We've been invited to tender for the national post's sorting halls. They need a rodless air cylinder that carries trays and pusher plates on one side, 300 mm of travel, and we'd build about 1,500 a year. The tender has one rule set for all air gear: filtered supply at 2 to 8 bar, -20 to 80 °C, and paper dust everywhere. It should develop 440 N at 6 bar and run at up to 1.5 m/s with light loads. Below 0.35 m/s it must carry 17 kg hung close against its side face, barrel level, or take 272 N square onto that face. They want 5 million strokes from it, soft stops at both ends that a fitter can set, and guide play that can be taken up with hand tools.

It goes into a channel 80 mm wide and 90 mm high. At each end of travel, the middle of the moving part may be at most 100 mm from the end of the cylinder. Keep it under 3 kg so one person can fit it. Their end brackets take four M5 screws on a 41 mm square. Their load plates use M5 screws, two columns 55 mm apart, in rows either 55 or 16 mm apart. Hoses are G1/8, and in some bays both have to come in at the same end. Their stock magnetic switches slide into a T-slot 5.4 mm wide at the mouth and 7 mm inside.

We're a normal pneumatics maker: machining, sheet work, moulding and assembly, with outside suppliers for castings, forgings, profiles, rubber, stampings, headed parts, springs, heat treatment and plating, plus the usual catalogues. Use whichever suits.

# The design

### Force and room set the bore

At 6 bar, a 25 mm piston gives 491 mm² × 0.6 N/mm² = 295 N, which is too little. A 32 mm piston gives 804 × 0.6 = 483 N and leaves 43 N for friction before the thrust falls below 440 N. At 8 bar a stalled piston pushes with 643 N, so the structure is sized for that.

### Getting the force out of the tube

A magnetic coupling would have to hold more than 643 N, or the load slips and loses its place. Its plain round tube would also need a separate guide. A cable over end pulleys would bend under load at every stroke, 5 million times, and run through a seal in each cap.

I choose a slotted barrel. A yoke runs in the bore, and its neck passes through the slot. A sealing strip closes the slot from inside and a steel band covers it against paper dust. Both stay still while the yoke parts them and lays them back.

The neck is 4 mm thick and 34 mm long, in a 4.6 mm throat. Where the ramp screws are tapped into its ends, its section modulus is about 490 mm³. Plain bending there at 440 N is 440 × 18.4 / 490 = 17 MPa. The peak is higher, because the neck joins a floor only 1.7 mm thick under the cover band's way. I estimate 59 MPa at 440 N and 86 MPa stalled at 8 bar, against a fatigue limit near 97 MPa, which anodising lowers. That is why the yoke is 6061-T6 and the neck's upper roots are rounded 1.5 mm.

### Closing a slot that opens under pressure

A flat steel inner band 9.6 mm wide would depart from the bore's circle by 0.74 mm, and a round piston seal would leak there. The inner strip is therefore extruded polyurethane, its underside curved to the bore. Its wings taper to sharp edges in a tapered seat, so when pressure opens the slot (about 0.2 mm at 8 bar, estimated) the edges slide along the seat. Beads snap 0.2 mm a side over the throat and hold the strip up without air.

The strip dips 5.8 mm under the neck on arcs of 85 mm radius. With about 2 mm from its neutral line to its outermost fibre, that is 2.3 % strain. The cover band is stainless spring strip, 7 × 0.15 mm. Over the neck it bends to 125 mm radius: 193,000 × 0.15 / 250 = 116 MPa. Under the wipers' 50 mm heels it reaches at most 290 MPa. Acetal ramps, piston heads and wipers set these arcs, so they don't depend on band tension.

### A barrel that is also the rail

The barrel is a 52 mm square 6063-T6 extrusion, 415 mm long. Its bore lies 5.5 mm above the middle. That leaves 4.5 mm between bore and top face where a central bore would leave 10, so the neck is shorter, and there is room below for two air galleries. The slot makes the section an open C. At 8 bar each side is pushed out with 25.6 N per mm of length, which bends the 10.9 mm floor under the bore at about 30 MPa.

For the guide, a 15 mm profile rail with a 24 mm high block and a 10 mm plate would make 52 + 34 = 86 mm, over the 80 allowed. Carriages on both sides would use the whole 80. One carriage sliding in vee grooves in the barrel itself gives 66 mm.

Each carriage lip holds an acetal strip with a 90 degree nose. With 170 N at the face, the upper strip takes the weight plus about 80 N sideways from roll. The lower strip's slope adds 80 N downward. That puts (170 + 80 + 80) / √2 = 233 N on a flank of about 264 mm², or 0.9 MPa. A steel wire behind each strip spreads the pressure of three adjusting screws. Beyond each end of the strip a felt wiper is glued into the carriage's groove and keeps paper dust from the 110 mm between them.

A pusher plate on the side face can take the full thrust there, which makes 440 × 0.040 = 17.6 N m of yaw. I would allow strips 86 mm long only 10.8 N m, or 10.8 / 0.040 = 270 N of steady push. The pressure at the strips' ends falls with the square of their length, so they bear over 86 × √(17.6 / 10.8) = 110 mm. With felts 1.5 mm thick the carriage is 113 mm long. At the ends of travel its middle stops 77.5 − 20 = 57.5 mm from the cap, which leaves 1 mm clear. The carriage's body runs 0.5 mm outside the caps' faces and the strips stop 2.5 mm short, so only felt could touch there.

The carriage must follow the barrel's grooves while the yoke follows its bore. Two M5 bolts therefore draw cone nuts into slit wedges, which spread in notches in the carriage and grip it where the guide has put it. Thrust passes through the flanks of the notches.

### Soft stops

Shock absorbers outside would face the carriage's ends: half its 113 mm length plus a body of about 70 mm makes 127 mm, against the 100 allowed. The cushions therefore go inside. Near each end a ring in the piston closes over a 10 mm tube on the cap, and for the last 24 mm the trapped air leaves past a needle. The 17 kg load and 0.6 kg of slide at 0.35 m/s carry 1.1 J, or 45 N over 24 mm. With 440 N of drive, the 726 mm² annulus needs a mean of 6.7 bar. At 8 bar, with about 590 N of drive, that becomes 8.7 bar, above the supply. The peak depends on the needle's setting. At 1.5 m/s, 0.4 kg of load already brings the same 1.1 J. The piston's nose then meets the cap.

### Air from either end

Each chamber has a port in its own cap. The far cap also has lower ports that lead through the barrel's galleries to the near chamber, so both hoses can go there. The direct ways are about as open as a 5 mm bore, and the gallery way as a 4 mm bore. At 1.5 m/s the piston displaces 1.2 l/s, which is 61 m/s in 5 mm and 96 m/s in 4 mm. A magnet between the piston heads works switches in three T-slots. The caps close the slots' ends, so beside the near cap each mouth is milled out to 7.2 mm for a length of 40 mm. Switches drop in there and slide along. There are no cables on the cylinder itself.

### Processes at 1,500 a year

Constant sections are extruded: barrel, yoke, carriage, sealing strip, wear and guide strips. The barrel is pressed with a bridge across the slot, which is milled out before bore and seat are sized to H11. Caps are milled from bar, since their crossing bores, threads and seal seats need machining whatever the blank. Tubes and needles are turned. Clamp blocks, wipers, ramps and piston heads are moulded in acetal; all but the small ramps have drafted sides and cored backs. Cap screws are headed specially, because their heads carry the M5 threads for the brackets. Seals, felts, magnet, pins, plugs and standard screws are bought.

### Assembly and service

The heads are pinned to the yoke with the magnet between them, and the sealing strip is threaded through. This goes into the greased barrel, the carriage with its strips and felts slides on from the end, and the caps close it. The cover band is threaded next. The clamp blocks then hold both bands: the sealing strip stretched 0.8 % and the cover band drawn taut. Wear strips, wipers, guide adjustment and wedges follow. Guide play is taken up later with six M5 grub screws, while the wedge bolts are slack. Piston seals need both bands released, a cap off and the piston drawn out.

### Check against the brief

- **Travel:** met, 300 mm.
- **Channel 80 × 90 mm:** met, 66 × 78 mm, hose fittings apart.
- **100 mm at each end:** met, 77.5 mm at both.
- **Under 3 kg:** met by estimate, 2.5 kg.
- **440 N at 6 bar:** 483 N before friction; the 43 N allowance is to be tested, once the guide's friction under load is worked out.
- **1.5 m/s:** to be tested, above all when fed through the gallery.
- **17 kg, and 272 N on the face:** pressures are low, at 0.9 MPa and 136 × √2 / 264 = 0.7 MPa. The first makes 0.3 MPa m/s at 0.35 m/s, to be checked against greased acetal's limit; wear is to be tested. The ratings hold one at a time, so the full 17 kg needs its centre close to the face. Loads that stand out must be lighter, as I allow only 2.3 N m of roll, measured about the face. 17 kg would use all of that at 2.3 / 167 = 0.014 m, so it must hang much closer; the buyer has yet to say where its centre lies.
- **Brackets, plates, hoses:** met, with M5 on a 41 mm square, M5 columns 55 mm apart in rows 55 and 16 mm apart, and G1/8 ports.
- **Switches:** they fit the slots, and those up to 36 mm long drop in through the openings beside the near cap; switching is to be tested.
- **Both hoses at one end:** met, at the far cap. Fittings wider than 15 mm go in on the side away from the carriage, where the channel leaves at most 80 − 66 = 14 mm; they must be chosen to suit.
- **Soft stops:** adjustable at both ends; the peak pressure at full load is to be tested, and the barrel worked out for it, not just for 8 bar. We must ask how heavy the light loads are.
- **Guide play:** met, taken up with a hex key.
- **2 to 8 bar, -20 to 80 °C, paper dust:** leakage, breakaway and wear are to be tested. The cover band shuts the slot. The guide's grooves lie open to dust, so a felt wiper runs in each groove at both ends of the carriage; their drag comes out of the 43 N. That drag, and the dust that the felts push up against the caps, are to be tested.
- **5 million strokes:** to be tested. The neck's margin when stalled at 8 bar is thin, and anodising may use it up: the 1.7 mm floor must be thickened before release.

Other weak spots: full thrust taken at the side face uses nearly all the yaw that I allow the guide, 10.8 × (110 / 86)² = 17.7 N m. A pusher plate on that face may therefore push steadily with 17.7 / 0.040 = 442 N, which leaves no proven margin over the 440 N at 6 bar and misses the 590 N at 8 bar. The strips must grow beyond 86 × √(23.6 / 10.8) = 127 mm, and the 77.5 mm ends with them. A nick in the sealing strip's edge leaks. There is no brake or rubber buffer, so a start into a vented chamber needs a soft-start valve in the machine, which the buyer has yet to confirm.

design.py (build123d, millimetres) builds the pieces and their assembly, and ends with product, the parts list, where each made piece names the folder of its shop programs. Its other words: bodies: what moves as one, the first standing still; joins: how the copies of a body hold; joints: a tree, each at 0 in the pose drawn; holds_by: the pair that keeps a setting, or hand, or load; flexible: thin and springy; stops: copies that meet at the end of a range; order: each copy with the way it comes from, and how far; show: about six seconds of the product at work; stands: false if it is held, hung or bolted down; mounted: what a wall, door or bench holds; set: formed after fitting; bends: pressed aside as the other moves; in_place: wound, tied or threaded where it sits; carries: the load of its use; yearly: how many are made in a year; spec: the ratings, loads, sizes and flows of such a product; drives: what moves each axis; tools: tool points with their payload; tolerances: datums, sizes and fits that matter, by piece. Part 1 of 2:

FILE: design.py
import math

from build123d import *


# Short rodless band cylinder, 32 x 300, with one side slide guide. x runs along the barrel;
# heights are measured from the barrel's middle, which lies AXIS_Z above the carriage's lower edge.
STROKE, END_TO_YOKE, YOKE_AT = 300, 77.5, -9
LENGTH = STROKE + 2 * END_TO_YOKE
SIZE, CORNER_R, CAP_L, SCREW_SQUARE = 52, 2.5, 20, 41
HALF, BARREL_L = SIZE / 2, LENGTH - 2 * CAP_L
AXIS_Z = TOP = 39  # top of yoke and carriage
BORE, BORE_Z = 32, 5.5  # the bore lies toward the slot
CORNERS = [(a * SCREW_SQUARE / 2, b * SCREW_SQUARE / 2) for a in (-1, 1) for b in (-1, 1)]

# Threads: major diameter, pitch, tap drill. Ports are G1/8 (ISO 228).
M2, M3, M5, M4_FINE, G18 = (2, 0.4, 1.6), (3, 0.5, 2.5), (5, 0.8, 4.2), (4, 0.5, 3.5), (9.73, 0.907, 8.8)
M2_CLEAR, M3_CLEAR, M5_CLEAR, M3_HEAD_BORE, M3_HEAD_H = 2.2, 3.4, 5.5, 6, 3
DRILL_POINT, LEAD_IN, ROOT_R, EDGE_BREAK, MOUTH_BREAK = 140, 0.4, 0.6, 0.3, 0.2

# Barrel
VEE_AT, VEE_W, VEE_DEPTH, GROOVE_EDGE_R = 17, 7, 3, 0.5
TEE_Z, TEE_MOUTH, TEE_W, TEE_LIP, TEE_DEPTH = -5.7, 5.4, 7, 1.2, 4.6  # T-slot for cylinder switches
GATE_L, GATE_W, GATE_DEPTH = 40, 7.2, 2  # the T-slots' openings beside the near cap, where switches drop in
SCOOP = [(HALF, 11), (25.4, 6.9), (24, 3), (HALF, 2.4)]
SLOT_W, THROAT_W, THROAT_Z = 5.3, 4.6, 23.2  # the sealing strip's beads snap in over the throat
SEAT_W, SEAT_ROOT_Z = 9.6, 22.5  # the strip's tapered seat runs out into the bore, so that its edges stay tight when the slot opens
SEAT_EDGE_Z = BORE_Z + math.sqrt(BORE ** 2 - SEAT_W ** 2) / 2
SEAT = [(SEAT_W / 2, SEAT_EDGE_Z), (THROAT_W / 2, SEAT_ROOT_Z)]
BAND_BED_W, BAND_Z = 7.3, 25.8
GALLERY_D, GALLERY_Y, GALLERY_Z = 6, 10, -14.5
# The flanks beside the T-slots are solid, so that 8 bar opens the slot by only about 0.2.
VOIDS = [[(8.9, 21.6), (14.3, 16.8), (15.8, 16.8), (15.8, 20.8), (12.6, 24), (8.9, 24)],
         [(18.3, 8.2), (23.4, 8.2), (23.8, 12.4), (21.6, 14.8), (16, 14.8)],
         [(7, -20.4), (7, -24), (12.6, -24), (15.4, -21.2), (15.4, -19.8)]]
VOID_R, BARREL_THREAD, BORE_LEAD = 0.6, 14, (0.5, 0.87)

# Caps: x from the end face inward
HEAD_BORE, HEAD_DEPTH = 9.2, 15.2
NOTCH_W, NOTCH_Z = 10, 20.7
SPIGOT_D, SPIGOT_END, RELIEF_D, RELIEF_END = 31.8, 28, 30.2, 22.2
CAP_RING, RING_GROOVE_D, RING_GROOVE = (28, 2), 28.9, (23.7, 26.4)
RECESS_D, RECESS_X, TUBE_SEAT_X, PLENUM_D, PLENUM_X = 24, 23, 16.5, 9, 6
PORT_X, INNER_PORT_X, LOW_PORT_Z, HIGH_PORT_Z = 8.5, 12.5, -10, 6.5
PORT_THREAD, PORT_CORE, PORT_LEAD = 8, 11.5, 0.4
UNDER_PORT_Y, RISER_TOP, FEED_D, LINK_D, LINK_X = -7.5, 6.5, 6, 5, 9
FAR_FEEDS = [(PORT_X, HALF, HIGH_PORT_Z), (INNER_PORT_X, -HALF, BORE_Z)]  # the second passes under the needle's seat
GALLERY_RING, GALLERY_SEAT = (6, 1.5), (9, 1.15)
BLOCK_SCREW_X, BLOCK_SCREW_Y = 8, 8.2
BLOCK_THREAD, BLOCK_CORE = 6.5, 8.5
ANVIL_W, ANVIL_Z = 3.4, 21.4  # the land on which the sealing strip's web is clamped
NEEDLE_X, NEEDLE_Y = 15.5, -8.5
GLAND_D, GLAND_Z, GLAND_DRILL, GLAND_FLOOR = 5, 19.6, 4.8, 19
NEEDLE_THREAD_Z, VALVE_Z, VALVE_D, VALVE_END_Z = 12, 9.5, 2.2, 5.5
BLEED_D, BLEED_Z, GLAND_LEAD = 2, 11, 0.3

# Cap screw: behind its 5 mm hexagon the head has the user's M5 mounting thread, 10 deep
HEAD_D, SOCKET_AF = 9, 5
HEAD_L, SHANK_L, PLAIN_L, SOCKET_DEPTH, MOUNT_THREAD, MOUNT_CORE = 15, 16, 1.5, 3, 10.5, 12

# Cushion
TUBE_D, TUBE_BORE, TUBE_L, TUBE_PLAY, TUBE_NOSE = 10, 7, 34, 0.04, (0.5, 1.5)  # 24 mm of cushion
NEEDLE_TURNS, NEEDLE_OPEN = 4.5, 1.5
NEEDLE_TIP, NEEDLE_SHANK_D, NEEDLE_TAPER = 1.6, 2.8, 2  # the taper reaches so far each side of the seat
NEEDLE_THREAD, NEEDLE_NECK_D, NEEDLE_HEAD, NEEDLE_HEAD_D = (3.2, 9.3), 3.2, (10.5, 13.75), 4.9  # above the seat
NEEDLE_RING, NEEDLE_GROOVE, NEEDLE_GROOVE_D = (3.2, 1), (11.3, 12.7), 3.4
NEEDLE_STEM_D, NEEDLE_TOP, NEEDLE_SLOT = 2.8, 15, (0.6, 1)
KEEPER_D, KEEPER_BORE, KEEPER_H, KEEPER_SEAT = 6, 3.2, 0.5, 6.2  # ISO 7092 M3, shut in by the clamp block

# Clamp block: x as on the cap, z from the cap's top
BLOCK_W, BLOCK_H, BLOCK_EDGE_R, BLOCK_DRAFT, DRAFT = 24, 8, 0.4, 3, 0.6
WINDOW_X, WINDOW_L, WINDOW_W, BAND_SLOT = 8, 5, 6.6, (1.6, 7.8)
TONGUE_W, TONGUE_H = 9.8, 1.2
STRIP_SCREW_X, STRIP_SCREW_HOLE, STRIP_NUT_Z, NEEDLE_WAY = 3.9, 3.6, 4, (3.5, 3)
BAND_SCREW_Z, BAND_NUT_X = 3.8, 17
STRIP_SCREW_L, STRIP_DOG, BAND_SCREW_L, BLOCK_SCREW_L = 6, (2, 1.5), 10, 10
JAW_L, JAW_W, JAW_H, JAW_TEETH, JAW_BITE = 5.4, 3, 3.6, 3, 0.3  # between the strip's ribs, guided in the nut's pocket
NUT_AF, NUT_T, NUT_ROOM = 5.5, 1.8, 0.3  # DIN 562 M3
BLOCK_POCKETS, POCKET_Y, POCKET_W, BLOCK_ROOF = [(1.6, 4, -1), (1.6, 4, 1), (12.6, 18.2, 1)], 7.7, 5.2, 2  # from, to, side

# Bands. Ramps, piston heads and wipers lead both through the yoke on fixed arcs, whatever their tension.
FLEX_R = 85  # 2.3 % of strain in the polyurethane strip
STRIP_ARCS, BAND_ARCS = (FLEX_R, FLEX_R), (125, 70)  # at the crest and at the foot; the cover band's flat crest clears the neck's ends
WEB_Z, STRIP_TOP, STRIP_DIP, STRIP_RAMP = 22.6, 24.1, 5.8, 45
STRIP_RIB, BEAD_CATCH, BEAD_LAND, BEAD_PLAY = (1.7, 2.2), 0.2, 0.2, 0.05
STRIP_STRETCH = 0.008  # about 25 N, once both ends lie flush with the caps
EYE_D, EYE_X, EYE_Y = 1.2, 2.2, 3.5
BAND_W, BAND_T, BAND_EDGE_R = 7, 0.15, 0.05  # spring strip with dressed edges
BAND_RISE, BAND_RAMP, BAND_BEND_R, BAND_END_Z = 4.5, 42, 1.2, 32.5
BAND_DRAW = 0.5  # each end is bent up so far short of its wall; the band screw springs it over, which keeps about 10 N in the band

# Yoke: x from its centre
YOKE_L, YOKE_W, YOKE_Z, WIPER_L = 71, 25, 26.5, 7.5
YOKE_END = YOKE_L / 2
TOP_RELIEF_W, TOP_RELIEF, LINE_W, LINE_DEPTH = 9, 0.4, 0.6, 0.3
HOLE_PITCH, INNER_PITCH, YOKE_THREAD, YOKE_CORE = 55, 16, 9, 10.3
BOLT_PITCH, BOLT_Z = 35, TOP - 4.5
WIPER_SCREW_Y, WIPER_SCREW_Z = 8.5, 35
WIPER_SCREW_L, WIPER_THREAD = 8, 4.5  # short of the M5 threads behind them
NECK_W, NECK_END, BODY_D, BODY_W, BODY_Z = 4, 17, 31, 24, -7.5
HAUNCH = [(NECK_W / 2, 22.2), (5.2, 20)]  # the neck's root fills the seat that the strip has left
BAND_WAY_W, BAND_WAY_Z, ROOM_R = 7.8, (28.2, 30.8), 2.6
NECK_R, HAUNCH_R, NECK_END_R = 1.5, 0.8, 0.5
STRIP_WAY = [(5.1, 14.6), (5.1, 17.2), (2.3, 20.4)]
CORE_D, STEM_D, STEM_SEAT = 12.4, 14, 14
WEAR_Y, WEAR_W, WEAR_L, WEAR_Z, WEAR_PLAY = 10.4, 2, 68.5, 27.8, 0.3
WEAR_H, WEAR_BEVEL = 1.65, 45  # 0.15 under the groove's floor, so that the piston's lands never jam
MAGNET_D, MAGNET_L = 12, 10  # an H grade for 80 C, poled along the bore: about 5 to 7 mT in the three T-slots
HEAD_PIN_X, HEAD_PIN_D, HEAD_PIN_L, HEAD_PIN_WALL = 18.5, 3, 22, 0.6  # ISO 8752
RAMP_W, RAMP_L, RAMP_NOSE_R, RAMP_TIP_R = 4, 5, 0.8, 0.5
KEEL_W, RIB_ROOM, FORK_PLAY = 3, 0.4, 0.15  # the keel runs on the strip's web, between its ribs
RAMP_SCREW_Z, RAMP_SCREW_L, RAMP_THREAD = 23.9, 10, 6
WIPER_Z, WIPER_NOTCH, WIPER_NOTCH_R = 26.03, [(WIPER_L, 26.85), (2.2, 27.3), (2.2, 28.1), (WIPER_L, 29.8)], 0.4
HEEL_L, HEEL_R = 5.5, 50  # the crown under which the cover band comes down
WIPER_POCKETS = [(8, 6.6, 33.6, 5.5), (21.6, 2.2, 30.7, 3)]  # width, height, middle, depth

# Piston head: x from the yoke's centre, radii from the bore's axis
STEM_X, STEM_GRIP, STEM_LEAD, STEM_PLAY, PILOT_D = 22.5, 7, 0.8, 0.15, (13.2, 13.4)
TANG_X, TANG_T, TANG_H, TANG_HOLE = 5.3, 2.8, 9, 3.4  # the tang takes the pin, and its end shuts the magnet in
WELL_X, WELL_D = 24.5, (10.5, 11.3)
RIM_D, LAND_D, LAND_X, SEAL_GROOVE, SEAL_GROOVE_D = 30, 31.7, 40.5, (43.5, 47), 24
FLANGE_D, FLANGE_X, NOSE_D, NOSE_CHAMFER = 28, 49, 22, 0.4
NOSE_X = END_TO_YOKE - RECESS_X
CUSHION_GROOVE, CUSHION_GROOVE_D, MOUTH_D, AIR_SLOT = (48.3, 52.7), 16.4, 13.6, (2, 0.7)
HOLLOW = [(YOKE_END, 8.4), (46, 8.55), (46, 10.1), (41.6, 10.2), (41.6, 12.7), (YOKE_END, 12.8)]  # hub and rim both bear on the yoke
RIB_T, RIB_Y, SHOE_PLAY = 1.8, 3.4, 0.1
SHOE_X, SHOE_W, SHOE_Z, SHOE_CROWN_R, SHOE_LEAD = 26, 9.4, 11.6, 12, (1.2, 0.5)  # crowned tighter than the bore, so that the strip's edges run free
SEAL_W, SEAL_LIP = 3.25, 0.4

# Carriage: on the -y side
CARRIAGE_L, FACE_Y, LIP_Y, CLEAR = 113, 40, 13, 0.5
FACE_LINES = (0, INNER_PITCH / 2, 18, HOLE_PITCH / 2)
INSIDE = HALF + CLEAR
CHANNEL = [(INSIDE, 1.8), (28.7, 4.2), (28.7, 10.4), (INSIDE, 12.4), (INSIDE, 15.3), (30.5, 15.3), (30.5, 20.9), (INSIDE, 20.9), (INSIDE, 23.2)]
CORNER_RELIEF, LIP_OUTER_Y = [(28.7, 27.4), (26.4, 30.8), (23.4, 29.4)], 21.6
GUIDE_GROOVE_W, GUIDE_GROOVE_Z, GUIDE_W, GUIDE_Z, GUIDE_NOSE_Z, GUIDE_PLAY = 5.4, 30.5, 5.34, 29.5, 23.5, 0.03
WIRE_D, WIRE_L, WIRE_Z, WIRE_BED, WIRE_MOUTH = 2, 96, 28.6, 2.1, 1.8
ADJUST_X, PIN_X, GRUB_L, DOG = 43, 51, 8, (3.5, 2.5)  # a third adjusting screw stands in the middle
DOG_HOLE, DOG_FLOOR, DOG_Z = 4.1, 26.9, 27.5  # the holes let the strip grow at 80 C
GUIDE_L, FELT_NOSE_Z = 110, 23.1
FELT_T = (CARRIAGE_L - GUIDE_L) / 2  # felt wipers fill the carriage's grooves beyond the guide strips
FELT_X = (GUIDE_L + FELT_T) / 2
WEDGE_W, WEDGE_H, WEDGE_L, WEDGE_GAP = 10, 9, 17.5, 0.7
WEDGE_NOTCH = WEDGE_W + 0.1  # the cone nut spreads the wedge by up to 0.28
WEDGE_FLOOR = BOLT_Z - WEDGE_H / 2 - 0.4
CONE_D, CONE_L, WEDGE_SLIT = (7.8, 6.2), 4, 1
CONE_NUT_W, CONE_NUT_L = 9, FACE_Y - YOKE_W / 2 - WEDGE_L - WEDGE_GAP
BOLT_L, WASHER_D, WASHER_BORE, WASHER_T = 50, 8, 5.2, 0.5  # the washer is smaller than the bolt's head, and stays under the yoke's top

# Plugs
PLUG_L, PLUG_AF = 7, 5
DUST_D, DUST_H, DUST_AF, DUST_FLUTES, DUST_FLUTE_D, DUST_DISH = 19, 7.5, 5, 12, 4.4, (10, 0.3)


def both_sides(half):
    """A closed outline from its half on the +y side."""
    return [*half, *((-y, z) for y, z in reversed(half) if y)]


def drilled(at, way, *steps, point=True):
    """Takes a stepped hole out of the piece in hand: steps are (diameter, depth), and the last ends in the drill's point."""
    down = (Align.CENTER, Align.CENTER, Align.MIN)
    with Locations(Plane(origin=at, z_dir=way)):
        for d, depth in steps:
            Cylinder(d / 2, depth, align=down, mode=Mode.SUBTRACT)
        if point:
            with Locations((0, 0, depth)):
                Cone(d / 2, 0, d / 2 / math.tan(math.radians(DRILL_POINT / 2)), align=down, mode=Mode.SUBTRACT)


def countersunk(at, way, d, size=LEAD_IN):
    """A 45 degree lead-in at the mouth of a hole."""
    with Locations(Plane(origin=at, z_dir=way)):
        Cone(d / 2 + size, d / 2 - 0.1, size + 0.1, align=(Align.CENTER, Align.CENTER, Align.MIN), mode=Mode.SUBTRACT)


def turned(points, plane=Plane.XY, rounded=()):
    """The half section of a round piece; the corners in rounded take a moulding's root radius."""
    with BuildSketch(plane) as section:
        Polygon(*points, align=None)
        if rounded:
            fillet([section.vertices().sort_by_distance((*corner, 0))[0] for corner in rounded], ROOT_R)
    return section.sketch


def vee(middle):
    """Corners of a guide groove: (along the face, height of the face)."""
    root = VEE_W / 2 - VEE_DEPTH
    return [(middle - VEE_W / 2, HALF), (middle - root, HALF - VEE_DEPTH), (middle + root, HALF - VEE_DEPTH), (middle + VEE_W / 2, HALF)]


def bore_section(stock=0):
    """The bore with the strip's seat and the slot's throat"""
    with BuildSketch() as section:
        with Locations((0, BORE_Z)):
            Circle(BORE / 2 - stock)
        half = [(SEAT_W / 2, BORE_Z), *SEAT, (THROAT_W / 2, THROAT_Z), (SLOT_W / 2, THROAT_Z + (SLOT_W - THROAT_W) / 2)]
        Polygon(*both_sides([(y - stock, z - stock) for y, z in half]), align=None)
    return section.sketch


def barrel_section(bridge=0, stock=0):
    """With a bridge across the slot, and stock in the bore and on the top, the section as it is extruded."""
    with BuildSketch() as section:
        RectangleRounded(SIZE, SIZE, CORNER_R)
        for turn in (0, 90, 180, 270):
            for middle in (-VEE_AT, VEE_AT):
                Polygon(*vee(middle), align=None, rotation=turn, mode=Mode.SUBTRACT)
        with Locations(Location((HALF, TEE_Z), 90), Location((0, -HALF))):
            Rectangle(TEE_MOUTH, 2 * TEE_DEPTH, mode=Mode.SUBTRACT)
            with Locations((0, (TEE_LIP + TEE_DEPTH) / 2)):
                RectangleRounded(TEE_W, TEE_DEPTH - TEE_LIP, 0.5, mode=Mode.SUBTRACT)
        with BuildLine():
            ThreePointArc(*SCOOP[:3])
            Polyline(*SCOOP[2:], SCOOP[0])
        make_face(mode=Mode.SUBTRACT)
        # The edges of the grooves are blended
        fillet([v for v in section.vertices() if v.X > 0 and max(v.X, abs(v.Y)) > HALF - 0.01 and min(v.X, abs(v.Y)) < HALF - CORNER_R - 0.01 and v.Y != SCOOP[0][1]], GROOVE_EDGE_R)
        for corners in VOIDS:
            void = Polygon(*corners, align=None, mode=Mode.PRIVATE).face()
            add(void.fillet_2d(VOID_R, void.vertices()), mode=Mode.SUBTRACT)
        with Locations((GALLERY_Y, GALLERY_Z)):
            Circle(GALLERY_D / 2, mode=Mode.SUBTRACT)
        split(bisect_by=Plane.YZ)
        mirror(about=Plane.YZ)
        with Locations(*CORNERS):
            Circle(M5[2] / 2, mode=Mode.SUBTRACT)
        add(bore_section(stock), mode=Mode.SUBTRACT)
        slot_z = THROAT_Z + (SLOT_W - THROAT_W) / 2 - stock
        if bridge:
            Polygon(*both_sides([(SLOT_W / 2 - stock, slot_z), (SLOT_W / 2 - stock, HALF - bridge)]), align=None, mode=Mode.SUBTRACT)
            with Locations((0, HALF)):
                Rectangle(2 * WEAR_Y + WEAR_W + 2, 2 * stock)
        else:
            Polygon(*both_sides([(SLOT_W / 2, slot_z), (SLOT_W / 2, BAND_Z), (BAND_BED_W / 2, BAND_Z), (BAND_BED_W / 2, HALF)]), align=None, mode=Mode.SUBTRACT)
    return section.sketch


def make_barrel():
    with BuildPart() as barrel:
        extrude(Plane.YZ * barrel_section(), BARREL_L / 2, both=True)
        for end in (-1, 1):
            for y, z in CORNERS:
                drilled((end * BARREL_L / 2, y, z), (-end, 0, 0), (M5[0], BARREL_THREAD), point=False)
            # Lead-in for the piston seals and the spigot's O-ring
            with Locations(Plane(origin=(end * BARREL_L / 2, 0, BORE_Z), z_dir=(-end, 0, 0))):
                Cone(BORE / 2 + BORE_LEAD[0], BORE / 2, BORE_LEAD[1], align=(Align.CENTER, Align.CENTER, Align.MIN), mode=Mode.SUBTRACT)
        # Beside the near cap the T-slots' mouths are milled open for the switches
        for y, z, out in ((-HALF, TEE_Z, (0, -1, 0)), (HALF, TEE_Z, (0, 1, 0)), (0, -HALF, (0, 0, -1))):
            with BuildSketch(Plane(origin=(-BARREL_L / 2, y, z), x_dir=(1, 0, 0), z_dir=out)):
                SlotOverall(2 * GATE_L, GATE_W)
            extrude(amount=-GATE_DEPTH, mode=Mode.SUBTRACT)
    return barrel.part


def ports(far):
    """A cap's G1/8 ports: mouth, way out, depth of the core hole. The first takes the hose and the rest are plugged.
    The far cap's lower side ports lead through the galleries to the near chamber."""
    side = 1 if far else -1
    front, back, down = (0, side, 0), (0, -side, 0), (0, 0, -1)
    if far:
        low = HALF - GALLERY_Y + LINK_D / 2
        return [((PORT_X, HALF, HIGH_PORT_Z), front, PORT_CORE), ((INNER_PORT_X, HALF, LOW_PORT_Z), front, low),
                ((INNER_PORT_X, -HALF, HIGH_PORT_Z), back, PORT_CORE), ((INNER_PORT_X, -HALF, LOW_PORT_Z), back, low),
                ((PORT_X, 0, -HALF), down, HALF + RISER_TOP)]
    return [((PORT_X, -HALF, LOW_PORT_Z), front, HALF + 1), ((PORT_X, HALF, LOW_PORT_Z), back, HALF + 1),
            ((INNER_PORT_X, UNDER_PORT_Y, -HALF), down, HALF + RISER_TOP)]


def end_cap(far):
    r = SPIGOT_D / 2
    with BuildPart() as cap:
        with BuildSketch(Plane.YZ):
            RectangleRounded(SIZE, SIZE, CORNER_R)
        extrude(amount=CAP_L)
        chamfer(cap.faces().sort_by(Axis.X)[0].edges(), EDGE_BREAK)
        # Spigot with its O-ring groove, and the recess that stops the piston
        revolve(turned([(CAP_L, 0), (CAP_L, RELIEF_D / 2), (RELIEF_END, RELIEF_D / 2), (RELIEF_END, r), (RING_GROOVE[0], r),
                        (RING_GROOVE[0], RING_GROOVE_D / 2), (RING_GROOVE[1], RING_GROOVE_D / 2), (RING_GROOVE[1], r),
                        (SPIGOT_END - LEAD_IN, r), (SPIGOT_END, r - LEAD_IN), (SPIGOT_END, RECESS_D / 2 + LEAD_IN),
                        (SPIGOT_END - LEAD_IN, RECESS_D / 2), (RECESS_X, RECESS_D / 2), (RECESS_X, 0)], Plane.XY.offset(BORE_Z)),
                Axis((0, 0, BORE_Z), (1, 0, 0)))
        with Locations(Plane.YZ.rotated((0, 0, 180))):
            with GridLocations(SCREW_SQUARE, SCREW_SQUARE, 2, 2):
                CounterBoreHole(M5_CLEAR / 2, HEAD_BORE / 2, HEAD_DEPTH, CAP_L)
        # Channel and anvil for the sealing strip, and the clamp block's threads
        with BuildSketch(Plane.XY.offset(NOTCH_Z)):
            Rectangle(CAP_L, NOTCH_W, align=(Align.MIN, Align.CENTER))
        extrude(amount=HALF - NOTCH_Z, mode=Mode.SUBTRACT)
        with Locations((0, 0, NOTCH_Z)):
            Box(CAP_L, ANVIL_W, ANVIL_Z - NOTCH_Z, align=(Align.MIN, Align.CENTER, Align.MIN))
        for side in (-1, 1):
            drilled((BLOCK_SCREW_X, side * BLOCK_SCREW_Y, HALF), (0, 0, -1), (M3[0], BLOCK_THREAD), (M3[2], BLOCK_CORE))
        for mouth, way, depth in ports(far):
            drilled(mouth, -Vector(way), (G18[0], PORT_THREAD), (G18[2], depth))
            countersunk(mouth, -Vector(way), G18[0], PORT_LEAD)
        if far:
            for x, y, z in FAR_FEEDS:
                drilled((x, y, z), (0, -y, 0), (FEED_D, HALF))
        # Seat of the cushion tube, and the ways to the barrel's galleries
        drilled((RECESS_X, 0, BORE_Z), (-1, 0, 0), (TUBE_D, RECESS_X - TUBE_SEAT_X), (PLENUM_D, RECESS_X - PLENUM_X))
        countersunk((RECESS_X, 0, BORE_Z), (-1, 0, 0), TUBE_D)
        for side in (-1, 1):
            drilled((CAP_L, side * GALLERY_Y, GALLERY_Z), (-1, 0, 0), GALLERY_SEAT, (LINK_D, CAP_L - LINK_X))
        # Cushion valve: gland, thread, chamber and seat, and the bleed hole from the cylinder
        needle = (NEEDLE_X, NEEDLE_Y, HALF)
        drilled(needle, (0, 0, -1), (KEEPER_SEAT, KEEPER_H), (GLAND_D, HALF - GLAND_Z), (GLAND_DRILL, HALF - GLAND_FLOOR),
                (M4_FINE[0], HALF - NEEDLE_THREAD_Z), (M4_FINE[2], HALF - VALVE_Z), (VALVE_D, HALF - VALVE_END_Z))
        countersunk((NEEDLE_X, NEEDLE_Y, HALF - KEEPER_H), (0, 0, -1), GLAND_D, GLAND_LEAD)
        drilled((RECESS_X, NEEDLE_Y, BLEED_Z), (-1, 0, 0), (BLEED_D, RECESS_X - NEEDLE_X))
    return cap.part


def make_near_cap():
    return end_cap(far=False)


def make_far_cap():
    return end_cap(far=True)


def make_cap_screw():
    r, shank = HEAD_D / 2, M5[0] / 2
    with BuildPart() as screw:
        revolve(turned([(0, -SHANK_L), (shank - 0.5, -SHANK_L), (shank, 0.5 - SHANK_L), (shank, 0), (r, 0), (r, HEAD_L - LEAD_IN),
                        (r - LEAD_IN, HEAD_L), (0, HEAD_L)], Plane.XZ), Axis.Z)
        with BuildSketch(Plane.XY.offset(HEAD_L)):
            RegularPolygon(SOCKET_AF / 2, 6, major_radius=False)
        extrude(amount=-SOCKET_DEPTH, mode=Mode.SUBTRACT)
        drilled((0, 0, HEAD_L - SOCKET_DEPTH), (0, 0, -1), (M5[0] - 0.02, MOUNT_THREAD - SOCKET_DEPTH), (M5[2], MOUNT_CORE - SOCKET_DEPTH))
    return screw.part


def make_cushion_tube():
    r = (TUBE_D - TUBE_PLAY) / 2
    with BuildPart() as tube:
        revolve(turned([(TUBE_BORE / 2, 0), (r - LEAD_IN, 0), (r, LEAD_IN), (r, TUBE_L - TUBE_NOSE[1]), (r - TUBE_NOSE[0], TUBE_L), (TUBE_BORE / 2, TUBE_L)],
                       Plane.XZ), Axis.Z)
    return tube.part


def make_cushion_needle():
    thread, head, neck = M4_FINE[0] / 2, NEEDLE_HEAD_D / 2, NEEDLE_NECK_D / 2
    with BuildPart() as needle:
        revolve(turned([(0, -NEEDLE_TAPER), (NEEDLE_TIP / 2, -NEEDLE_TAPER), (NEEDLE_SHANK_D / 2, NEEDLE_TAPER), (NEEDLE_SHANK_D / 2, NEEDLE_THREAD[0]),
                        (thread - LEAD_IN, NEEDLE_THREAD[0]), (thread, NEEDLE_THREAD[0] + LEAD_IN), (thread, NEEDLE_THREAD[1]), (neck, NEEDLE_THREAD[1]),
                        (neck, NEEDLE_HEAD[0]), (head, NEEDLE_HEAD[0]), (head, NEEDLE_GROOVE[0]), (NEEDLE_GROOVE_D / 2, NEEDLE_GROOVE[0]),
                        (NEEDLE_GROOVE_D / 2, NEEDLE_GROOVE[1]), (head, NEEDLE_GROOVE[1]), (head, NEEDLE_HEAD[1]), (NEEDLE_STEM_D / 2, NEEDLE_HEAD[1]),
                        (NEEDLE_STEM_D / 2, NEEDLE_TOP), (0, NEEDLE_TOP)], Plane.XZ), Axis.Z)
        with Locations((0, 0, NEEDLE_TOP)):
            Box(NEEDLE_HEAD_D, NEEDLE_SLOT[0], 2 * NEEDLE_SLOT[1], mode=Mode.SUBTRACT)
    return needle.part


def block_body():
    with BuildPart() as body:
        with BuildSketch():
            Rectangle(CAP_L, BLOCK_W, align=(Align.MIN, Align.CENTER))
        extrude(amount=BLOCK_H, taper=BLOCK_DRAFT)
        fillet(body.edges() - body.faces().sort_by(Axis.Z)[0].edges(), BLOCK_EDGE_R)
    return body.part


def block_top_holes():
    """The holes that open upward: screw heads, and the way to the strip screw."""
    holes = [(BLOCK_SCREW_X, side * BLOCK_SCREW_Y, M3_HEAD_BORE, BLOCK_H - M3_HEAD_H) for side in (-1, 1)]
    holes += [(STRIP_SCREW_X, 0, STRIP_SCREW_HOLE, STRIP_NUT_Z)]
    with BuildPart() as tops:
        for x, y, d, floor in holes:
            with BuildSketch(Plane.XY.offset(floor)):
                with Locations((x, y)):
                    Circle(d / 2)
            extrude(amount=BLOCK_H - floor, taper=-DRAFT)
    return tops.part


def make_clamp_block():
    nut = NUT_AF + NUT_ROOM
    lean = math.tan(math.radians(DRAFT))
    with BuildPart() as block:
        add(block_body())
        with BuildSketch():
            with Locations((0.05, 0)):
                Rectangle(WINDOW_X - 0.15, TONGUE_W, align=(Align.MIN, Align.CENTER))
        extrude(amount=-TONGUE_H)
        add(block_top_holes(), mode=Mode.SUBTRACT)
        # The screwdriver's way to the needle
        with Locations((NEEDLE_X, NEEDLE_Y, BLOCK_H / 2)):
            Cone(NEEDLE_WAY[0] / 2, NEEDLE_WAY[1] / 2, BLOCK_H, mode=Mode.SUBTRACT)
        # The window in which the cover band's end is clamped
        for length, width in ((WINDOW_L, WINDOW_W), BAND_SLOT):
            with BuildSketch():
                with Locations((WINDOW_X - BAND_SCREW_Z * lean, 0)):
                    Rectangle(length, width, align=(Align.MIN, Align.CENTER))
            extrude(amount=BLOCK_H, taper=DRAFT, mode=Mode.SUBTRACT)
        # The band screw's arch, open to the underside
        with BuildSketch(Plane.YZ.offset(WINDOW_X + WINDOW_L / 2)):
            with BuildLine():
                Polyline((-M3_CLEAR / 2, BAND_SCREW_Z), (-M3_CLEAR / 2 - 0.1, 0), (M3_CLEAR / 2 + 0.1, 0), (M3_CLEAR / 2, BAND_SCREW_Z))
                ThreePointArc((M3_CLEAR / 2, BAND_SCREW_Z), (0, BAND_SCREW_Z + M3_CLEAR / 2 - 0.05), (-M3_CLEAR / 2, BAND_SCREW_Z))
            make_face()
        extrude(amount=CAP_L, mode=Mode.SUBTRACT)
        # Nut pockets, screw holes and coring
        with BuildSketch():
            with Locations((BAND_NUT_X + BAND_SCREW_Z * lean, 0)):
                Rectangle(NUT_T + NUT_ROOM, nut, align=(Align.MAX, Align.CENTER))
        extrude(amount=BAND_SCREW_Z + nut / 2, taper=DRAFT, mode=Mode.SUBTRACT)
        with BuildSketch(Plane.XY.offset(-TONGUE_H)):
            with Locations((STRIP_SCREW_X, 0)):
                Rectangle(nut, nut)
        extrude(amount=TONGUE_H + STRIP_NUT_Z, taper=DRAFT, mode=Mode.SUBTRACT)
        with BuildSketch():
            with Locations((BLOCK_SCREW_X, -BLOCK_SCREW_Y), (BLOCK_SCREW_X, BLOCK_SCREW_Y)):
                Circle(M3_CLEAR / 2 + 0.05)
        extrude(amount=BLOCK_H - M3_HEAD_H, taper=DRAFT, mode=Mode.SUBTRACT)
        with BuildSketch():
            for x0, x1, side in BLOCK_POCKETS:
                with Locations(((x0 + x1) / 2, side * POCKET_Y)):
                    RectangleRounded(x1 - x0, POCKET_W, 0.8)
        extrude(amount=BLOCK_H - BLOCK_ROOF, taper=DRAFT, mode=Mode.SUBTRACT)
    return block.part


def jaw_outline():
    """Seen from the side, from the web's top: blunt teeth sink into the strip."""
    pitch = JAW_L / JAW_TEETH
    teeth = [((k + share) * pitch - JAW_L / 2, z) for k in range(JAW_TEETH) for share, z in ((0.15, 0), (0.4, -JAW_BITE), (0.6, -JAW_BITE), (0.85, 0))]
    return [(-JAW_L / 2, 0), *teeth, (JAW_L / 2, 0), (JAW_L / 2, JAW_H - LEAD_IN), (JAW_L / 2 - LEAD_IN, JAW_H), (LEAD_IN - JAW_L / 2, JAW_H), (-JAW_L / 2, JAW_H - LEAD_IN)]


def make_strip_jaw():
    """The strip screw presses it on the sealing strip's web"""
    with BuildPart() as jaw:
        with BuildSketch():
            Polygon(*jaw_outline(), align=None)
        extrude(amount=JAW_W / 2, both=True)
    return jaw.part


def sag(x, radius=FLEX_R):
    """How far an arc has left its tangent after x."""
    return radius - math.sqrt(radius ** 2 - x ** 2)


def swing(rise, ramp, arcs):
    """A band comes back from the yoke's centre to its bed by an arc, a straight and an arc: the arcs' angle, and the straight's length."""
    centres = sum(arcs) - abs(rise)
    straight = math.sqrt(ramp ** 2 + centres ** 2 - sum(arcs) ** 2)
    return math.atan2(ramp, centres) - math.atan2(straight, sum(arcs)), straight


def detour(rise, ramp, arcs):
    """The length that the way through the yoke adds to a band."""
    angle, straight = swing(rise, ramp, arcs)
    return 2 * (sum(arcs) * angle + straight - ramp)


def through_yoke(z, rise, ramp, arcs, reach):
    """Adds a band's way from one cap through the yoke to the other to the line in hand."""
    angle = swing(rise, ramp, arcs)[0]
    (run, drop), (foot_run, lift) = [(r * math.sin(angle), math.copysign(r - r * math.cos(angle), rise)) for r in arcs]
    crest = {end: (YOKE_AT + end * run, z + rise - drop) for end in (-1, 1)}
    ThreePointArc(crest[-1], (YOKE_AT, z + rise), crest[1])
    for end in (-1, 1):
        foot, bed = (YOKE_AT + end * (ramp - foot_run), z + lift), (YOKE_AT + end * ramp, z)
        Line(crest[end], foot)
        TangentArc(bed, foot, tangent=(-end, 0))
        Line(bed, (end * reach, z))


def strip_section():
    """Air wedges the wings into their seat; they end in sharp edges, free of nicks, over which the seals close.
    Without air, the beads on two springy ribs hold the strip up in the slot"""
    (inner, outer), bead = STRIP_RIB, THROAT_W / 2 + BEAD_CATCH
    bead_z = THROAT_Z + BEAD_PLAY + BEAD_CATCH
    half = [*SEAT, (outer, SEAT_ROOT_Z), (outer, bead_z - (bead - outer)), (bead, bead_z), (bead, bead_z + BEAD_LAND), (outer, STRIP_TOP), (inner, STRIP_TOP), (inner, WEB_Z)]
    with BuildSketch() as section:
        with BuildLine():
            Polyline(*both_sides(half))
            ThreePointArc((-SEAT_W / 2, SEAT_EDGE_Z), (0, BORE_Z + BORE / 2), half[0])
        make_face()
    return section.sketch


STRIP_L = round((LENGTH + detour(STRIP_DIP, STRIP_RAMP, STRIP_ARCS)) / (1 + STRIP_STRETCH), 1)
EYES = [(end * (STRIP_L / 2 - EYE_X), side * EYE_Y, SEAT_ROOT_Z) for end in (-1, 1) for side in (-1, 1)]


def make_sealing_strip():
    """Extruded straight; it is drawn sprung down under the yoke's neck, but at its free length"""
    with BuildPart() as strip:
        with BuildLine(Plane.XZ) as way:
            through_yoke(SEAT_ROOT_Z, -STRIP_DIP, STRIP_RAMP, STRIP_ARCS, STRIP_L / 2)
        sweep(Plane.YZ.offset(-STRIP_L / 2) * strip_section(), way.wire())
        for eye in EYES:
            drilled(eye, (0, 0, -1), (EYE_D, SEAT_ROOT_Z - NOTCH_Z), point=False)
    return strip.part


def make_cover_band():
    """Cut straight; it is drawn as it lies, sprung up over the yoke's neck, its ends bent up after threading."""
    z, r, upright = BAND_Z + BAND_T / 2, BAND_BEND_R + BAND_T / 2, LENGTH / 2 - WINDOW_X - BAND_T / 2
    with BuildPart() as band:
        with BuildLine(Plane.XZ) as way:
            through_yoke(z, BAND_RISE, BAND_RAMP, BAND_ARCS, upright - r)
            for end in (-1, 1):
                TangentArc((end * (upright - r), z), (end * upright, z + r), tangent=(end, 0))
                Line((end * upright, z + r), (end * upright, BAND_END_Z))
        with BuildSketch(Plane.XY.offset(BAND_END_Z)):
            with Locations((-upright, 0)):
                RectangleRounded(BAND_T, BAND_W, BAND_EDGE_R)
        sweep(path=way.wire())
    return band.part


def yoke_top():
    """The upper edge of yoke and wiper, with its shallow relief, from the middle outward."""
    return [(TOP_RELIEF_W / 2 - TOP_RELIEF, TOP - TOP_RELIEF), (TOP_RELIEF_W / 2, TOP), (YOKE_W / 2 - LINE_DEPTH, TOP), (YOKE_W / 2, TOP - LINE_DEPTH)]


def yoke_section():
    w, groove = YOKE_W / 2, (WEAR_W + WEAR_PLAY) / 2
    half = [*yoke_top(), (w, BOLT_Z + LINE_W / 2), (w - LINE_DEPTH, BOLT_Z), (w, BOLT_Z - LINE_W / 2), (w, YOKE_Z), (WEAR_Y + groove, YOKE_Z),
            (WEAR_Y + groove, WEAR_Z), (WEAR_Y - groove, WEAR_Z), (WEAR_Y - groove, YOKE_Z), (NECK_W / 2, YOKE_Z), *HAUNCH, (HAUNCH[-1][0], BORE_Z)]
    with BuildSketch() as section:
        # Piston body
        with Locations((0, BORE_Z)):
            Circle(BODY_D / 2)
        with Locations((0, BODY_Z)):
            Rectangle(BODY_W, SIZE, align=(Align.CENTER, Align.MIN), mode=Mode.INTERSECT)
        Polygon(*both_sides(half)[::-1], align=None)
        # A fine line runs through each row of threads
        for y in (-INNER_PITCH / 2, INNER_PITCH / 2):
            Polygon((y + LINE_W / 2, TOP), (y - LINE_W / 2, TOP), (y, TOP - LINE_DEPTH), align=None, mode=Mode.SUBTRACT)
        # The core hole and the ways of both bands
        with Locations((0, BORE_Z)):
            Circle(CORE_D / 2, mode=Mode.SUBTRACT)
        Polygon(*both_sides(STRIP_WAY), align=None, mode=Mode.SUBTRACT)
        with Locations((0, sum(BAND_WAY_Z) / 2)):
            Rectangle(BAND_WAY_W, BAND_WAY_Z[1] - BAND_WAY_Z[0], mode=Mode.SUBTRACT)
        # The thrust reverses through the neck at every stroke: its roots and the floor of the cover band's way are rounded
        for (y, z), radius in (((NECK_W / 2, YOKE_Z), NECK_R), ((BAND_WAY_W / 2, BAND_WAY_Z[0]), NECK_R), (HAUNCH[0], HAUNCH_R)):
            fillet([section.vertices().sort_by_distance((side * y, z, 0))[0] for side in (-1, 1)], radius)
    return section.sketch


def make_yoke():
    with BuildPart() as yoke:
        extrude(Plane.YZ * yoke_section(), YOKE_END, both=True)
        for end in (-1, 1):
            # The neck is cut back so that the bands can reach the slot, and its ends are blended into the walls
            with BuildSketch(Plane.YZ.offset(end * NECK_END)):
                with Locations((0, STRIP_WAY[0][1])):
                    RectangleRounded(2 * STRIP_WAY[0][0], BAND_WAY_Z[1] - STRIP_WAY[0][1], ROOM_R, align=(Align.CENTER, Align.MIN))
            room = extrude(amount=end * (YOKE_END - NECK_END), mode=Mode.PRIVATE).solid()
            add(room.fillet(NECK_END_R, room.faces().sort_by(Axis.X, reverse=end < 0)[0].edges()), mode=Mode.SUBTRACT)
            drilled((end * NECK_END, 0, RAMP_SCREW_Z), (-end, 0, 0), (M2[0], RAMP_THREAD), (M2[2], RAMP_THREAD + 1))
            # The piston head's seat and pin
            drilled((end * HEAD_PIN_X, -BODY_W / 2, BORE_Z), (0, 1, 0), (HEAD_PIN_D, BODY_W), point=False)
            drilled((end * YOKE_END, 0, BORE_Z), (-end, 0, 0), (STEM_D, STEM_SEAT), point=False)
            countersunk((end * YOKE_END, 0, BORE_Z), (-end, 0, 0), STEM_D)
            for side in (-1, 1):
                drilled((end * YOKE_END, side * WIPER_SCREW_Y, WIPER_SCREW_Z), (-end, 0, 0), (M3[0], WIPER_THREAD), (M3[2], WIPER_THREAD + 1))
                drilled((end * HOLE_PITCH / 2, side * INNER_PITCH / 2, TOP), (0, 0, -1), (M5[0], YOKE_THREAD), (M5[2], YOKE_CORE))
                countersunk((end * HOLE_PITCH / 2, side * INNER_PITCH / 2, TOP), (0, 0, -1), M5[0], MOUTH_BREAK)
        for x in (-BOLT_PITCH / 2, 0, BOLT_PITCH / 2):
            drilled((x, -YOKE_W / 2, BOLT_Z), (0, 1, 0), (M5_CLEAR, YOKE_W), point=False)
    return yoke.part


def head_shoe():
    """The tongue of the piston head that lifts the sealing strip by its thick middle and snaps it back into the slot"""
    crest, root = BORE / 2 - SHOE_PLAY, HOLLOW[3][0] + 0.5
    nose = crest - sag(STRIP_RAMP - SHOE_X - SHOE_LEAD[0])
    with BuildPart() as shoe:
        with BuildSketch(Plane.YZ.offset(STRIP_RAMP)):
            with Locations((0, crest - SHOE_CROWN_R)):
                Circle(SHOE_CROWN_R)
        revolve(axis=Axis((STRIP_RAMP, 0, crest - FLEX_R), (0, -1, 0)), revolution_arc=20)
        with BuildSketch(Plane.YZ.offset(root)):
            with Locations((0, SHOE_Z)):
                Rectangle(SHOE_W, BORE / 2, align=(Align.CENTER, Align.MIN))
        extrude(amount=root - SHOE_X, dir=(-1, 0, 0), taper=DRAFT, mode=Mode.INTERSECT)
        # It ends under the land, and its tip falls away from the strip
        with Locations((LAND_X, 0, LAND_D / 2 - 1)):
            Box(BORE, BORE, BORE, align=(Align.MIN, Align.CENTER, Align.MIN), mode=Mode.SUBTRACT)
        with BuildSketch(Plane.XZ):
            with BuildLine():
                lead = ThreePointArc((SHOE_X, nose - 1.5 * SHOE_LEAD[1]), (SHOE_X + SHOE_LEAD[0] / 2, nose - SHOE_LEAD[1] / 2), (SHOE_X + SHOE_LEAD[0], nose + 0.05))
                Polyline(lead @ 1, (SHOE_X, crest), lead @ 0)
            make_face()
        extrude(amount=SHOE_W, both=True, mode=Mode.SUBTRACT)
    return shoe.part


def piston_head(stock=0.0):
    """With stock, the moulding before its grooves are turned and its tang is drilled."""
    stem, nose = (STEM_D - STEM_PLAY) / 2, NOSE_D / 2
    if stock:
        outer = [(LAND_X, LAND_D / 2), (LAND_X + stock, LAND_D / 2 + stock), (SEAL_GROOVE[0] + stock, LAND_D / 2 + stock / 2), (SEAL_GROOVE[0] + stock, FLANGE_D / 2 + stock), (FLANGE_X, FLANGE_D / 2 + stock / 2)]
        inner = [(NOSE_X, MOUTH_D / 2 - stock / 2), (CUSHION_GROOVE[0] + stock, MOUTH_D / 2 - stock), (CUSHION_GROOVE[0] + stock, WELL_D[1] / 2)]
    else:
        outer = [(LAND_X, LAND_D / 2), (SEAL_GROOVE[0], LAND_D / 2), (SEAL_GROOVE[0], SEAL_GROOVE_D / 2), (SEAL_GROOVE[1], SEAL_GROOVE_D / 2),
                 (SEAL_GROOVE[1], FLANGE_D / 2), (FLANGE_X - LEAD_IN, FLANGE_D / 2), (FLANGE_X, FLANGE_D / 2 - LEAD_IN)]
        inner = [(NOSE_X, MOUTH_D / 2), (CUSHION_GROOVE[1], MOUTH_D / 2), (CUSHION_GROOVE[1], CUSHION_GROOVE_D / 2),
                 (CUSHION_GROOVE[0], CUSHION_GROOVE_D / 2), (CUSHION_GROOVE[0], WELL_D[1] / 2)]
    with BuildPart() as head:
        revolve(turned([(STEM_X, 0), (STEM_X, PILOT_D[0] / 2), (YOKE_END - STEM_GRIP - STEM_LEAD, PILOT_D[1] / 2), (YOKE_END - STEM_GRIP, stem), (YOKE_END, stem),
                        *HOLLOW, (YOKE_END, RIM_D / 2), *outer,
                        (FLANGE_X, nose), (NOSE_X - NOSE_CHAMFER, nose - 0.1), (NOSE_X, nose - NOSE_CHAMFER), *inner, (WELL_X, WELL_D[0] / 2), (WELL_X, 0)],
                       rounded=[*HOLLOW[1:-1], (WELL_X, WELL_D[0] / 2)]), Axis.X)
        with BuildSketch(Plane.YZ.offset(STEM_X)):
            RectangleRounded(TANG_T, TANG_H, 1)
        extrude(amount=STEM_X - TANG_X, dir=(-1, 0, 0), taper=DRAFT)
        if not stock:
            drilled((HEAD_PIN_X, -TANG_T, 0), (0, 1, 0), (TANG_HOLE, 2 * TANG_T), point=False)
        # Ribs across the hollow back
        with BuildSketch(Plane.YZ.offset(YOKE_END), mode=Mode.PRIVATE) as ribs:
            with Locations((-RIB_Y, BORE / 4), (RIB_Y, BORE / 4), (0, -BORE / 4)):
                Rectangle(RIB_T, BORE / 2)
            Rectangle(BORE, RIB_T)
        webs = extrude(ribs.sketch, FLANGE_X - YOKE_END, taper=-DRAFT, mode=Mode.PRIVATE)
        room = [(x + 0.3 * (x > YOKE_END), r + (0.3 if k > 1 else -0.3)) for k, (x, r) in enumerate(HOLLOW)]
        add(webs & revolve(turned(room), Axis.X, mode=Mode.PRIVATE))
        add(head_shoe())
        # Slots let the air reach the piston while its nose lies on the cap
        with BuildSketch(Plane.YZ.offset(NOSE_X)):
            Rectangle(BORE, AIR_SLOT[0])
            Rectangle(AIR_SLOT[0], BORE)
        extrude(amount=-AIR_SLOT[1], mode=Mode.SUBTRACT)
    return head.part


def make_piston_head():
    return piston_head()


def band_ramp():
    """The fork on each end of the neck that parts the two bands. Its tines reach to the yoke's centre, so that both lie on one unbroken arc"""
    tip, nose = FORK_PLAY, NECK_END + RAMP_L
    upper = [(x, BAND_Z + BAND_RISE - sag(x, BAND_ARCS[0]) - GUIDE_PLAY) for x in (tip, NECK_END, nose)]
    lower = [(x, WEB_Z - STRIP_DIP + sag(x) + GUIDE_PLAY) for x in (tip, NECK_END, nose)]
    over, under = BAND_WAY_Z[0] + FORK_PLAY, STRIP_WAY[-1][1] - FORK_PLAY
    with BuildPart() as ramp:
        with BuildSketch(Plane.XZ) as side:
            with BuildLine():
                ThreePointArc(*upper)
                Line(upper[-1], lower[-1])
                ThreePointArc(*lower)
                Polyline(lower[0], (tip, under), (NECK_END, under), (NECK_END, over), (tip, over), upper[0])
            make_face()
            fillet(side.vertices().group_by(Axis.X)[-1], RAMP_NOSE_R)
            fillet(side.vertices().group_by(Axis.X)[0], RAMP_TIP_R)
        extrude(amount=RAMP_W / 2, both=True)
        # Room for the strip's ribs on both sides of the keel
        ribs = [(x, STRIP_TOP - STRIP_DIP + sag(x) + RIB_ROOM) for x in (NECK_END, nose)]
        for side in (-1, 1):
            with BuildSketch(Plane.XZ.offset(side * KEEL_W / 2)):
                Polygon((0, 0), (nose, 0), *ribs[::-1], (0, ribs[0][1]), align=None)
            extrude(amount=side * RAMP_W, mode=Mode.SUBTRACT)
    return ramp.part


def make_band_ramp():
    with BuildPart() as ramp:
        add(band_ramp())
        drilled((NECK_END, 0, RAMP_SCREW_Z), (1, 0, 0), (M2_CLEAR, RAMP_L), point=False)
    return ramp.part

def wiper_body():
    with BuildPart() as body:
        with BuildSketch(Plane.YZ.offset(WIPER_L)):
            Polygon(*both_sides([*yoke_top(), (YOKE_W / 2, WIPER_Z)])[::-1], align=None)
        extrude(amount=WIPER_L, dir=(-1, 0, 0), taper=DRAFT)
        # The heel is crowned where the cover band runs in
        with BuildSketch(Plane.XZ):
            with BuildLine():
                heel = ThreePointArc(*[(x, WIPER_Z + sag(HEEL_L - x, HEEL_R)) for x in (HEEL_L, HEEL_L / 2, 0)])
                Polyline(heel @ 1, (0, WIPER_Z), heel @ 0)
            make_face()
        extrude(amount=BAND_WAY_W / 2, both=True, mode=Mode.SUBTRACT)
    return body.part


def wiper_pocket():
    with BuildPart() as pocket:
        for width, height, z, depth in WIPER_POCKETS:
            with BuildSketch(Plane.YZ):
                with Locations((0, z)):
                    RectangleRounded(width, height, 0.8)
            extrude(amount=depth, taper=DRAFT)
    return pocket.part


def wiper_notch(reach):
    with BuildPart() as notch:
        with BuildSketch(Plane.XZ) as side:
            Polygon(*WIPER_NOTCH, align=None)
            fillet(side.vertices().group_by(Axis.X)[0], WIPER_NOTCH_R)
        extrude(amount=reach, both=True)
    return notch.part


def make_end_wiper():
    with BuildPart() as wiper:
        add(wiper_body())
        # The notch leaves a springy lip that lays the cover band down
        add(wiper_notch(YOKE_W), mode=Mode.SUBTRACT)
        for d, floor, depth in ((M3_HEAD_BORE, WIPER_L - M3_HEAD_H, M3_HEAD_H), (M3_CLEAR, 0, WIPER_L - M3_HEAD_H)):
            with BuildSketch(Plane.YZ.offset(floor)):
                with Locations((-WIPER_SCREW_Y, WIPER_SCREW_Z), (WIPER_SCREW_Y, WIPER_SCREW_Z)):
                    Circle(d / 2)
            extrude(amount=depth, taper=-DRAFT, mode=Mode.SUBTRACT)
        add(wiper_pocket(), mode=Mode.SUBTRACT)  # coring
    return wiper.part


def wear_section():
    with BuildSketch() as section:
        RectangleRounded(WEAR_W, WEAR_H, 0.3)
    return section.sketch


def make_wear_strip():
    with BuildPart() as strip:
        extrude(Plane.YZ * wear_section(), WEAR_L, both=True)
        # Both ends are cut aslant, and lead it in under the yoke
        lean = math.radians(WEAR_BEVEL)
        for end in (-1, 1):
            split(bisect_by=Plane(origin=(end * WEAR_L / 2, 0, 0), z_dir=(end * math.cos(lean), 0, math.sin(lean))), keep=Keep.BOTTOM)
    return strip.part


def carriage_section(stock=0):
    """With stock, the section as it is extruded: the guide strips' grooves are milled to width."""
    groove = GUIDE_GROOVE_W / 2 - stock
    lip = [(LIP_OUTER_Y, INSIDE), (VEE_AT + groove, INSIDE), (VEE_AT + groove, GUIDE_GROOVE_Z), (VEE_AT - groove, GUIDE_GROOVE_Z), (VEE_AT - groove, INSIDE),
           (LIP_Y, INSIDE), (LIP_Y, TOP - LINE_DEPTH), (LIP_Y + LINE_DEPTH, TOP), (FACE_Y - CLEAR, TOP), (FACE_Y, TOP - CLEAR), (FACE_Y, 0), (INSIDE, 0)]
    with BuildSketch() as section:
        with BuildLine():
            FilletPolyline(lip[-1], *CHANNEL, radius=0.8)
            Polyline(CHANNEL[-1], CORNER_RELIEF[0])
            ThreePointArc(*CORNER_RELIEF)
            Polyline(CORNER_RELIEF[-1], *lip)
        make_face()
        for z in FACE_LINES:
            Polygon((FACE_Y, z - LINE_W / 2), (FACE_Y, z + LINE_W / 2), (FACE_Y - LINE_DEPTH, z), align=None, mode=Mode.SUBTRACT)
        mirror(about=Plane.XZ)
    return section.sketch.rotate(Axis.Z, 180)


def make_carriage():
    with BuildPart() as carriage:
        extrude(Plane.YZ * carriage_section(), CARRIAGE_L / 2, both=True)
        # Notches for the clamp wedges
        with BuildSketch(Plane.XY.offset(WEDGE_FLOOR)):
            with GridLocations(BOLT_PITCH, 0, 2, 1):
                Rectangle(WEDGE_NOTCH, 2 * FACE_Y)
        extrude(amount=TOP - WEDGE_FLOOR, mode=Mode.SUBTRACT)
        for end in (-1, 1):
            for way in (-1, 1):
                for pitch in (INNER_PITCH, HOLE_PITCH):
                    drilled((end * HOLE_PITCH / 2, -FACE_Y, way * pitch / 2), (0, 1, 0), (M5[0], FACE_Y - INSIDE), point=False)
                    countersunk((end * HOLE_PITCH / 2, -FACE_Y, way * pitch / 2), (0, 1, 0), M5[0], MOUTH_BREAK)
        # Threads of the adjusting and pinning screws
        for way in (-1, 1):
            for x in (-PIN_X, -ADJUST_X, 0, ADJUST_X, PIN_X):
                drilled((x, -VEE_AT, way * TOP), (0, 0, -way), (M5[0], TOP - GUIDE_GROOVE_Z), point=False)
                countersunk((x, -VEE_AT, way * TOP), (0, 0, -way), M5[0], MOUTH_BREAK)
    return carriage.part


def guide_section(stock=0):
    """A vee nose for the barrel's groove, a lead-in for the carriage's, and a keyhole that keeps the backing wire; with stock, before its sides are milled."""
    flank, side = HALF - VEE_W / 2 + GUIDE_PLAY, GUIDE_W / 2 + stock
    with BuildSketch() as section:
        Polygon(*both_sides([(GUIDE_NOSE_Z - flank, GUIDE_NOSE_Z), (side, flank + side), (side, GUIDE_Z - LEAD_IN - stock), (GUIDE_W / 2 - LEAD_IN, GUIDE_Z)]), align=None)
        with Locations((0, WIRE_Z + (WIRE_BED - WIRE_D) / 2)):
            Circle(WIRE_BED / 2, mode=Mode.SUBTRACT)
            Rectangle(WIRE_MOUTH, WIRE_D, align=(Align.CENTER, Align.MIN), mode=Mode.SUBTRACT)
    return section.sketch


def make_guide_strip():
    with BuildPart() as strip:
        extrude(Plane.YZ * guide_section(), GUIDE_L / 2, both=True)
        for end in (-1, 1):
            drilled((end * PIN_X, 0, GUIDE_Z), (0, 0, -1), (DOG_HOLE, GUIDE_Z - DOG_FLOOR), point=False)
    return strip.part


def make_backing_wire():
    with BuildPart() as wire:
        with BuildSketch(Plane.YZ):
            Circle(WIRE_D / 2)
        extrude(amount=WIRE_L / 2, both=True)
    return wire.part


def make_clamp_wedge():
    """z runs along the bolt from the yoke outward; the cone nut spreads the slit block in its notch."""
    taper = (CONE_D[0] - CONE_D[1]) / 2 / CONE_L
    mouth = CONE_D[0] / 2 - WEDGE_GAP * taper
    with BuildPart() as wedge:
        with BuildSketch():
            Rectangle(WEDGE_W, WEDGE_H)
            Circle(M5_CLEAR / 2, mode=Mode.SUBTRACT)
            Rectangle(WEDGE_SLIT, WEDGE_H, align=(Align.CENTER, Align.MAX), mode=Mode.SUBTRACT)
        extrude(amount=WEDGE_L)
        revolve(turned([(0, WEDGE_L), (0, WEDGE_L - (mouth - M5_CLEAR / 2) / taper), (M5_CLEAR / 2, WEDGE_L - (mouth - M5_CLEAR / 2) / taper), (mouth, WEDGE_L)], Plane.XZ),
                Axis.Z, mode=Mode.SUBTRACT)
    return wedge.part


def make_cone_nut():
    with BuildPart() as nut:
        with BuildSketch():
            Rectangle(CONE_NUT_W, CONE_NUT_W)
        extrude(amount=CONE_NUT_L)
        revolve(turned([(0, 0), (0, -CONE_L), (CONE_D[1] / 2, -CONE_L), (CONE_D[0] / 2, 0)], Plane.XZ), Axis.Z)
        Hole(M5[0] / 2)
    return nut.part


# Bought pieces

def make_cap_head_screw(thread, length):
    """ISO 4762"""
    d = thread[0]
    head, key = {2: (3.8, 1.5), 3: (5.5, 2.5), 5: (8.5, 4)}[d]
    with BuildPart() as screw:
        revolve(turned([(0, -length), (0.38 * d, -length), (d / 2, 0.12 * d - length), (d / 2, 0), (head / 2, 0), (head / 2, 0.9 * d), (head / 2 - 0.08 * d, d), (0, d)], Plane.XZ), Axis.Z)
        with BuildSketch(Plane.XY.offset(d)):
            RegularPolygon(key / 2, 6, major_radius=False)
        extrude(amount=-0.55 * d, mode=Mode.SUBTRACT)
    return screw.part


def make_grub_screw(d, length, key, dog=None):
    """ISO 4026 with a flat point, ISO 4028 with a dog point (diameter, length), and socket plugs."""
    tip = [(dog[0] / 2, -length), (dog[0] / 2, dog[1] - length), (d / 2, dog[1] - length)] if dog else [(d / 2 - min(0.12 * d, 0.6), -length), (d / 2, min(0.12 * d, 0.6) - length)]
    with BuildPart() as screw:
        revolve(turned([(0, -length), *tip, (d / 2, 0), (0, 0)], Plane.XZ), Axis.Z)
        with BuildSketch():
            RegularPolygon(key / 2, 6, major_radius=False)
        extrude(amount=-0.39 * length, mode=Mode.SUBTRACT)
    return screw.part


def make_square_nut():
    with BuildPart() as nut:
        with BuildSketch():
            Rectangle(NUT_AF, NUT_AF)
            Circle(M3[0] / 2, mode=Mode.SUBTRACT)
        extrude(amount=NUT_T)
    return nut.part


def make_disc(d, h, bore=0):
    with BuildPart() as disc:
        revolve(turned([(bore / 2, 0), (d / 2, 0), (d / 2, h), (bore / 2, h)], Plane.XZ), Axis.Z)
    return disc.part


def make_felt_wiper():
    """Punched a little large; it is drawn as it lies, glued into the carriage's groove and pressed into the barrel's."""
    flank, side = HALF - VEE_W / 2 + GUIDE_PLAY, GUIDE_W / 2
    with BuildPart() as felt:
        with BuildSketch(Plane.YZ):
            Polygon(*both_sides([(FELT_NOSE_Z - flank, FELT_NOSE_Z), (side, flank + side), (side, GUIDE_GROOVE_Z)]), align=None)
        extrude(amount=FELT_T / 2, both=True)
    return felt.part


def make_spring_pin():
    """ISO 8752, as it lies closed in its hole."""
    with BuildPart() as pin:
        add(make_disc(HEAD_PIN_D, HEAD_PIN_L, HEAD_PIN_D - 2 * HEAD_PIN_WALL))
        Box(HEAD_PIN_D, 0.2, HEAD_PIN_L, align=(Align.MIN, Align.CENTER, Align.MIN), mode=Mode.SUBTRACT)
    return pin.part


def make_o_ring(bore, cord):
    with BuildPart() as ring:
        Torus((bore + cord) / 2, cord / 2)
    return ring.part


def make_piston_seal():
    """U-ring 32 x 24 x 3.25, its lips toward +z."""
    root, wall = SEAL_GROOVE_D / 2, BORE / 2
    with BuildPart() as seal:
        revolve(turned([(root, 0), (wall - 0.2, 0), (wall + SEAL_LIP, SEAL_W - 0.4), (wall - 0.6, SEAL_W), (wall - 1.4, 1.4), (root + 1.4, 1.4),
                        (root + 0.8, SEAL_W), (root - SEAL_LIP / 2, SEAL_W - 0.4)], Plane.XZ), Axis.Z)
    return seal.part


def make_cushion_ring():
    """Cushion seal 10 x 16 x 5: it floats in its groove as a check valve, the lip toward +z."""
    r = TUBE_D / 2
    with BuildPart() as ring:
        revolve(turned([(r + 0.3, 0), (8, 0), (8, 4), (6.9, 4), (6.4, 2), (r + 0.9, 5), (r - 0.15, 4.6)], Plane.XZ), Axis.Z)
        with PolarLocations(7.5, 4):
            with Locations((0, 0, 4)):
                Box(1.8, 2, 1.6, mode=Mode.SUBTRACT)
    return ring.part
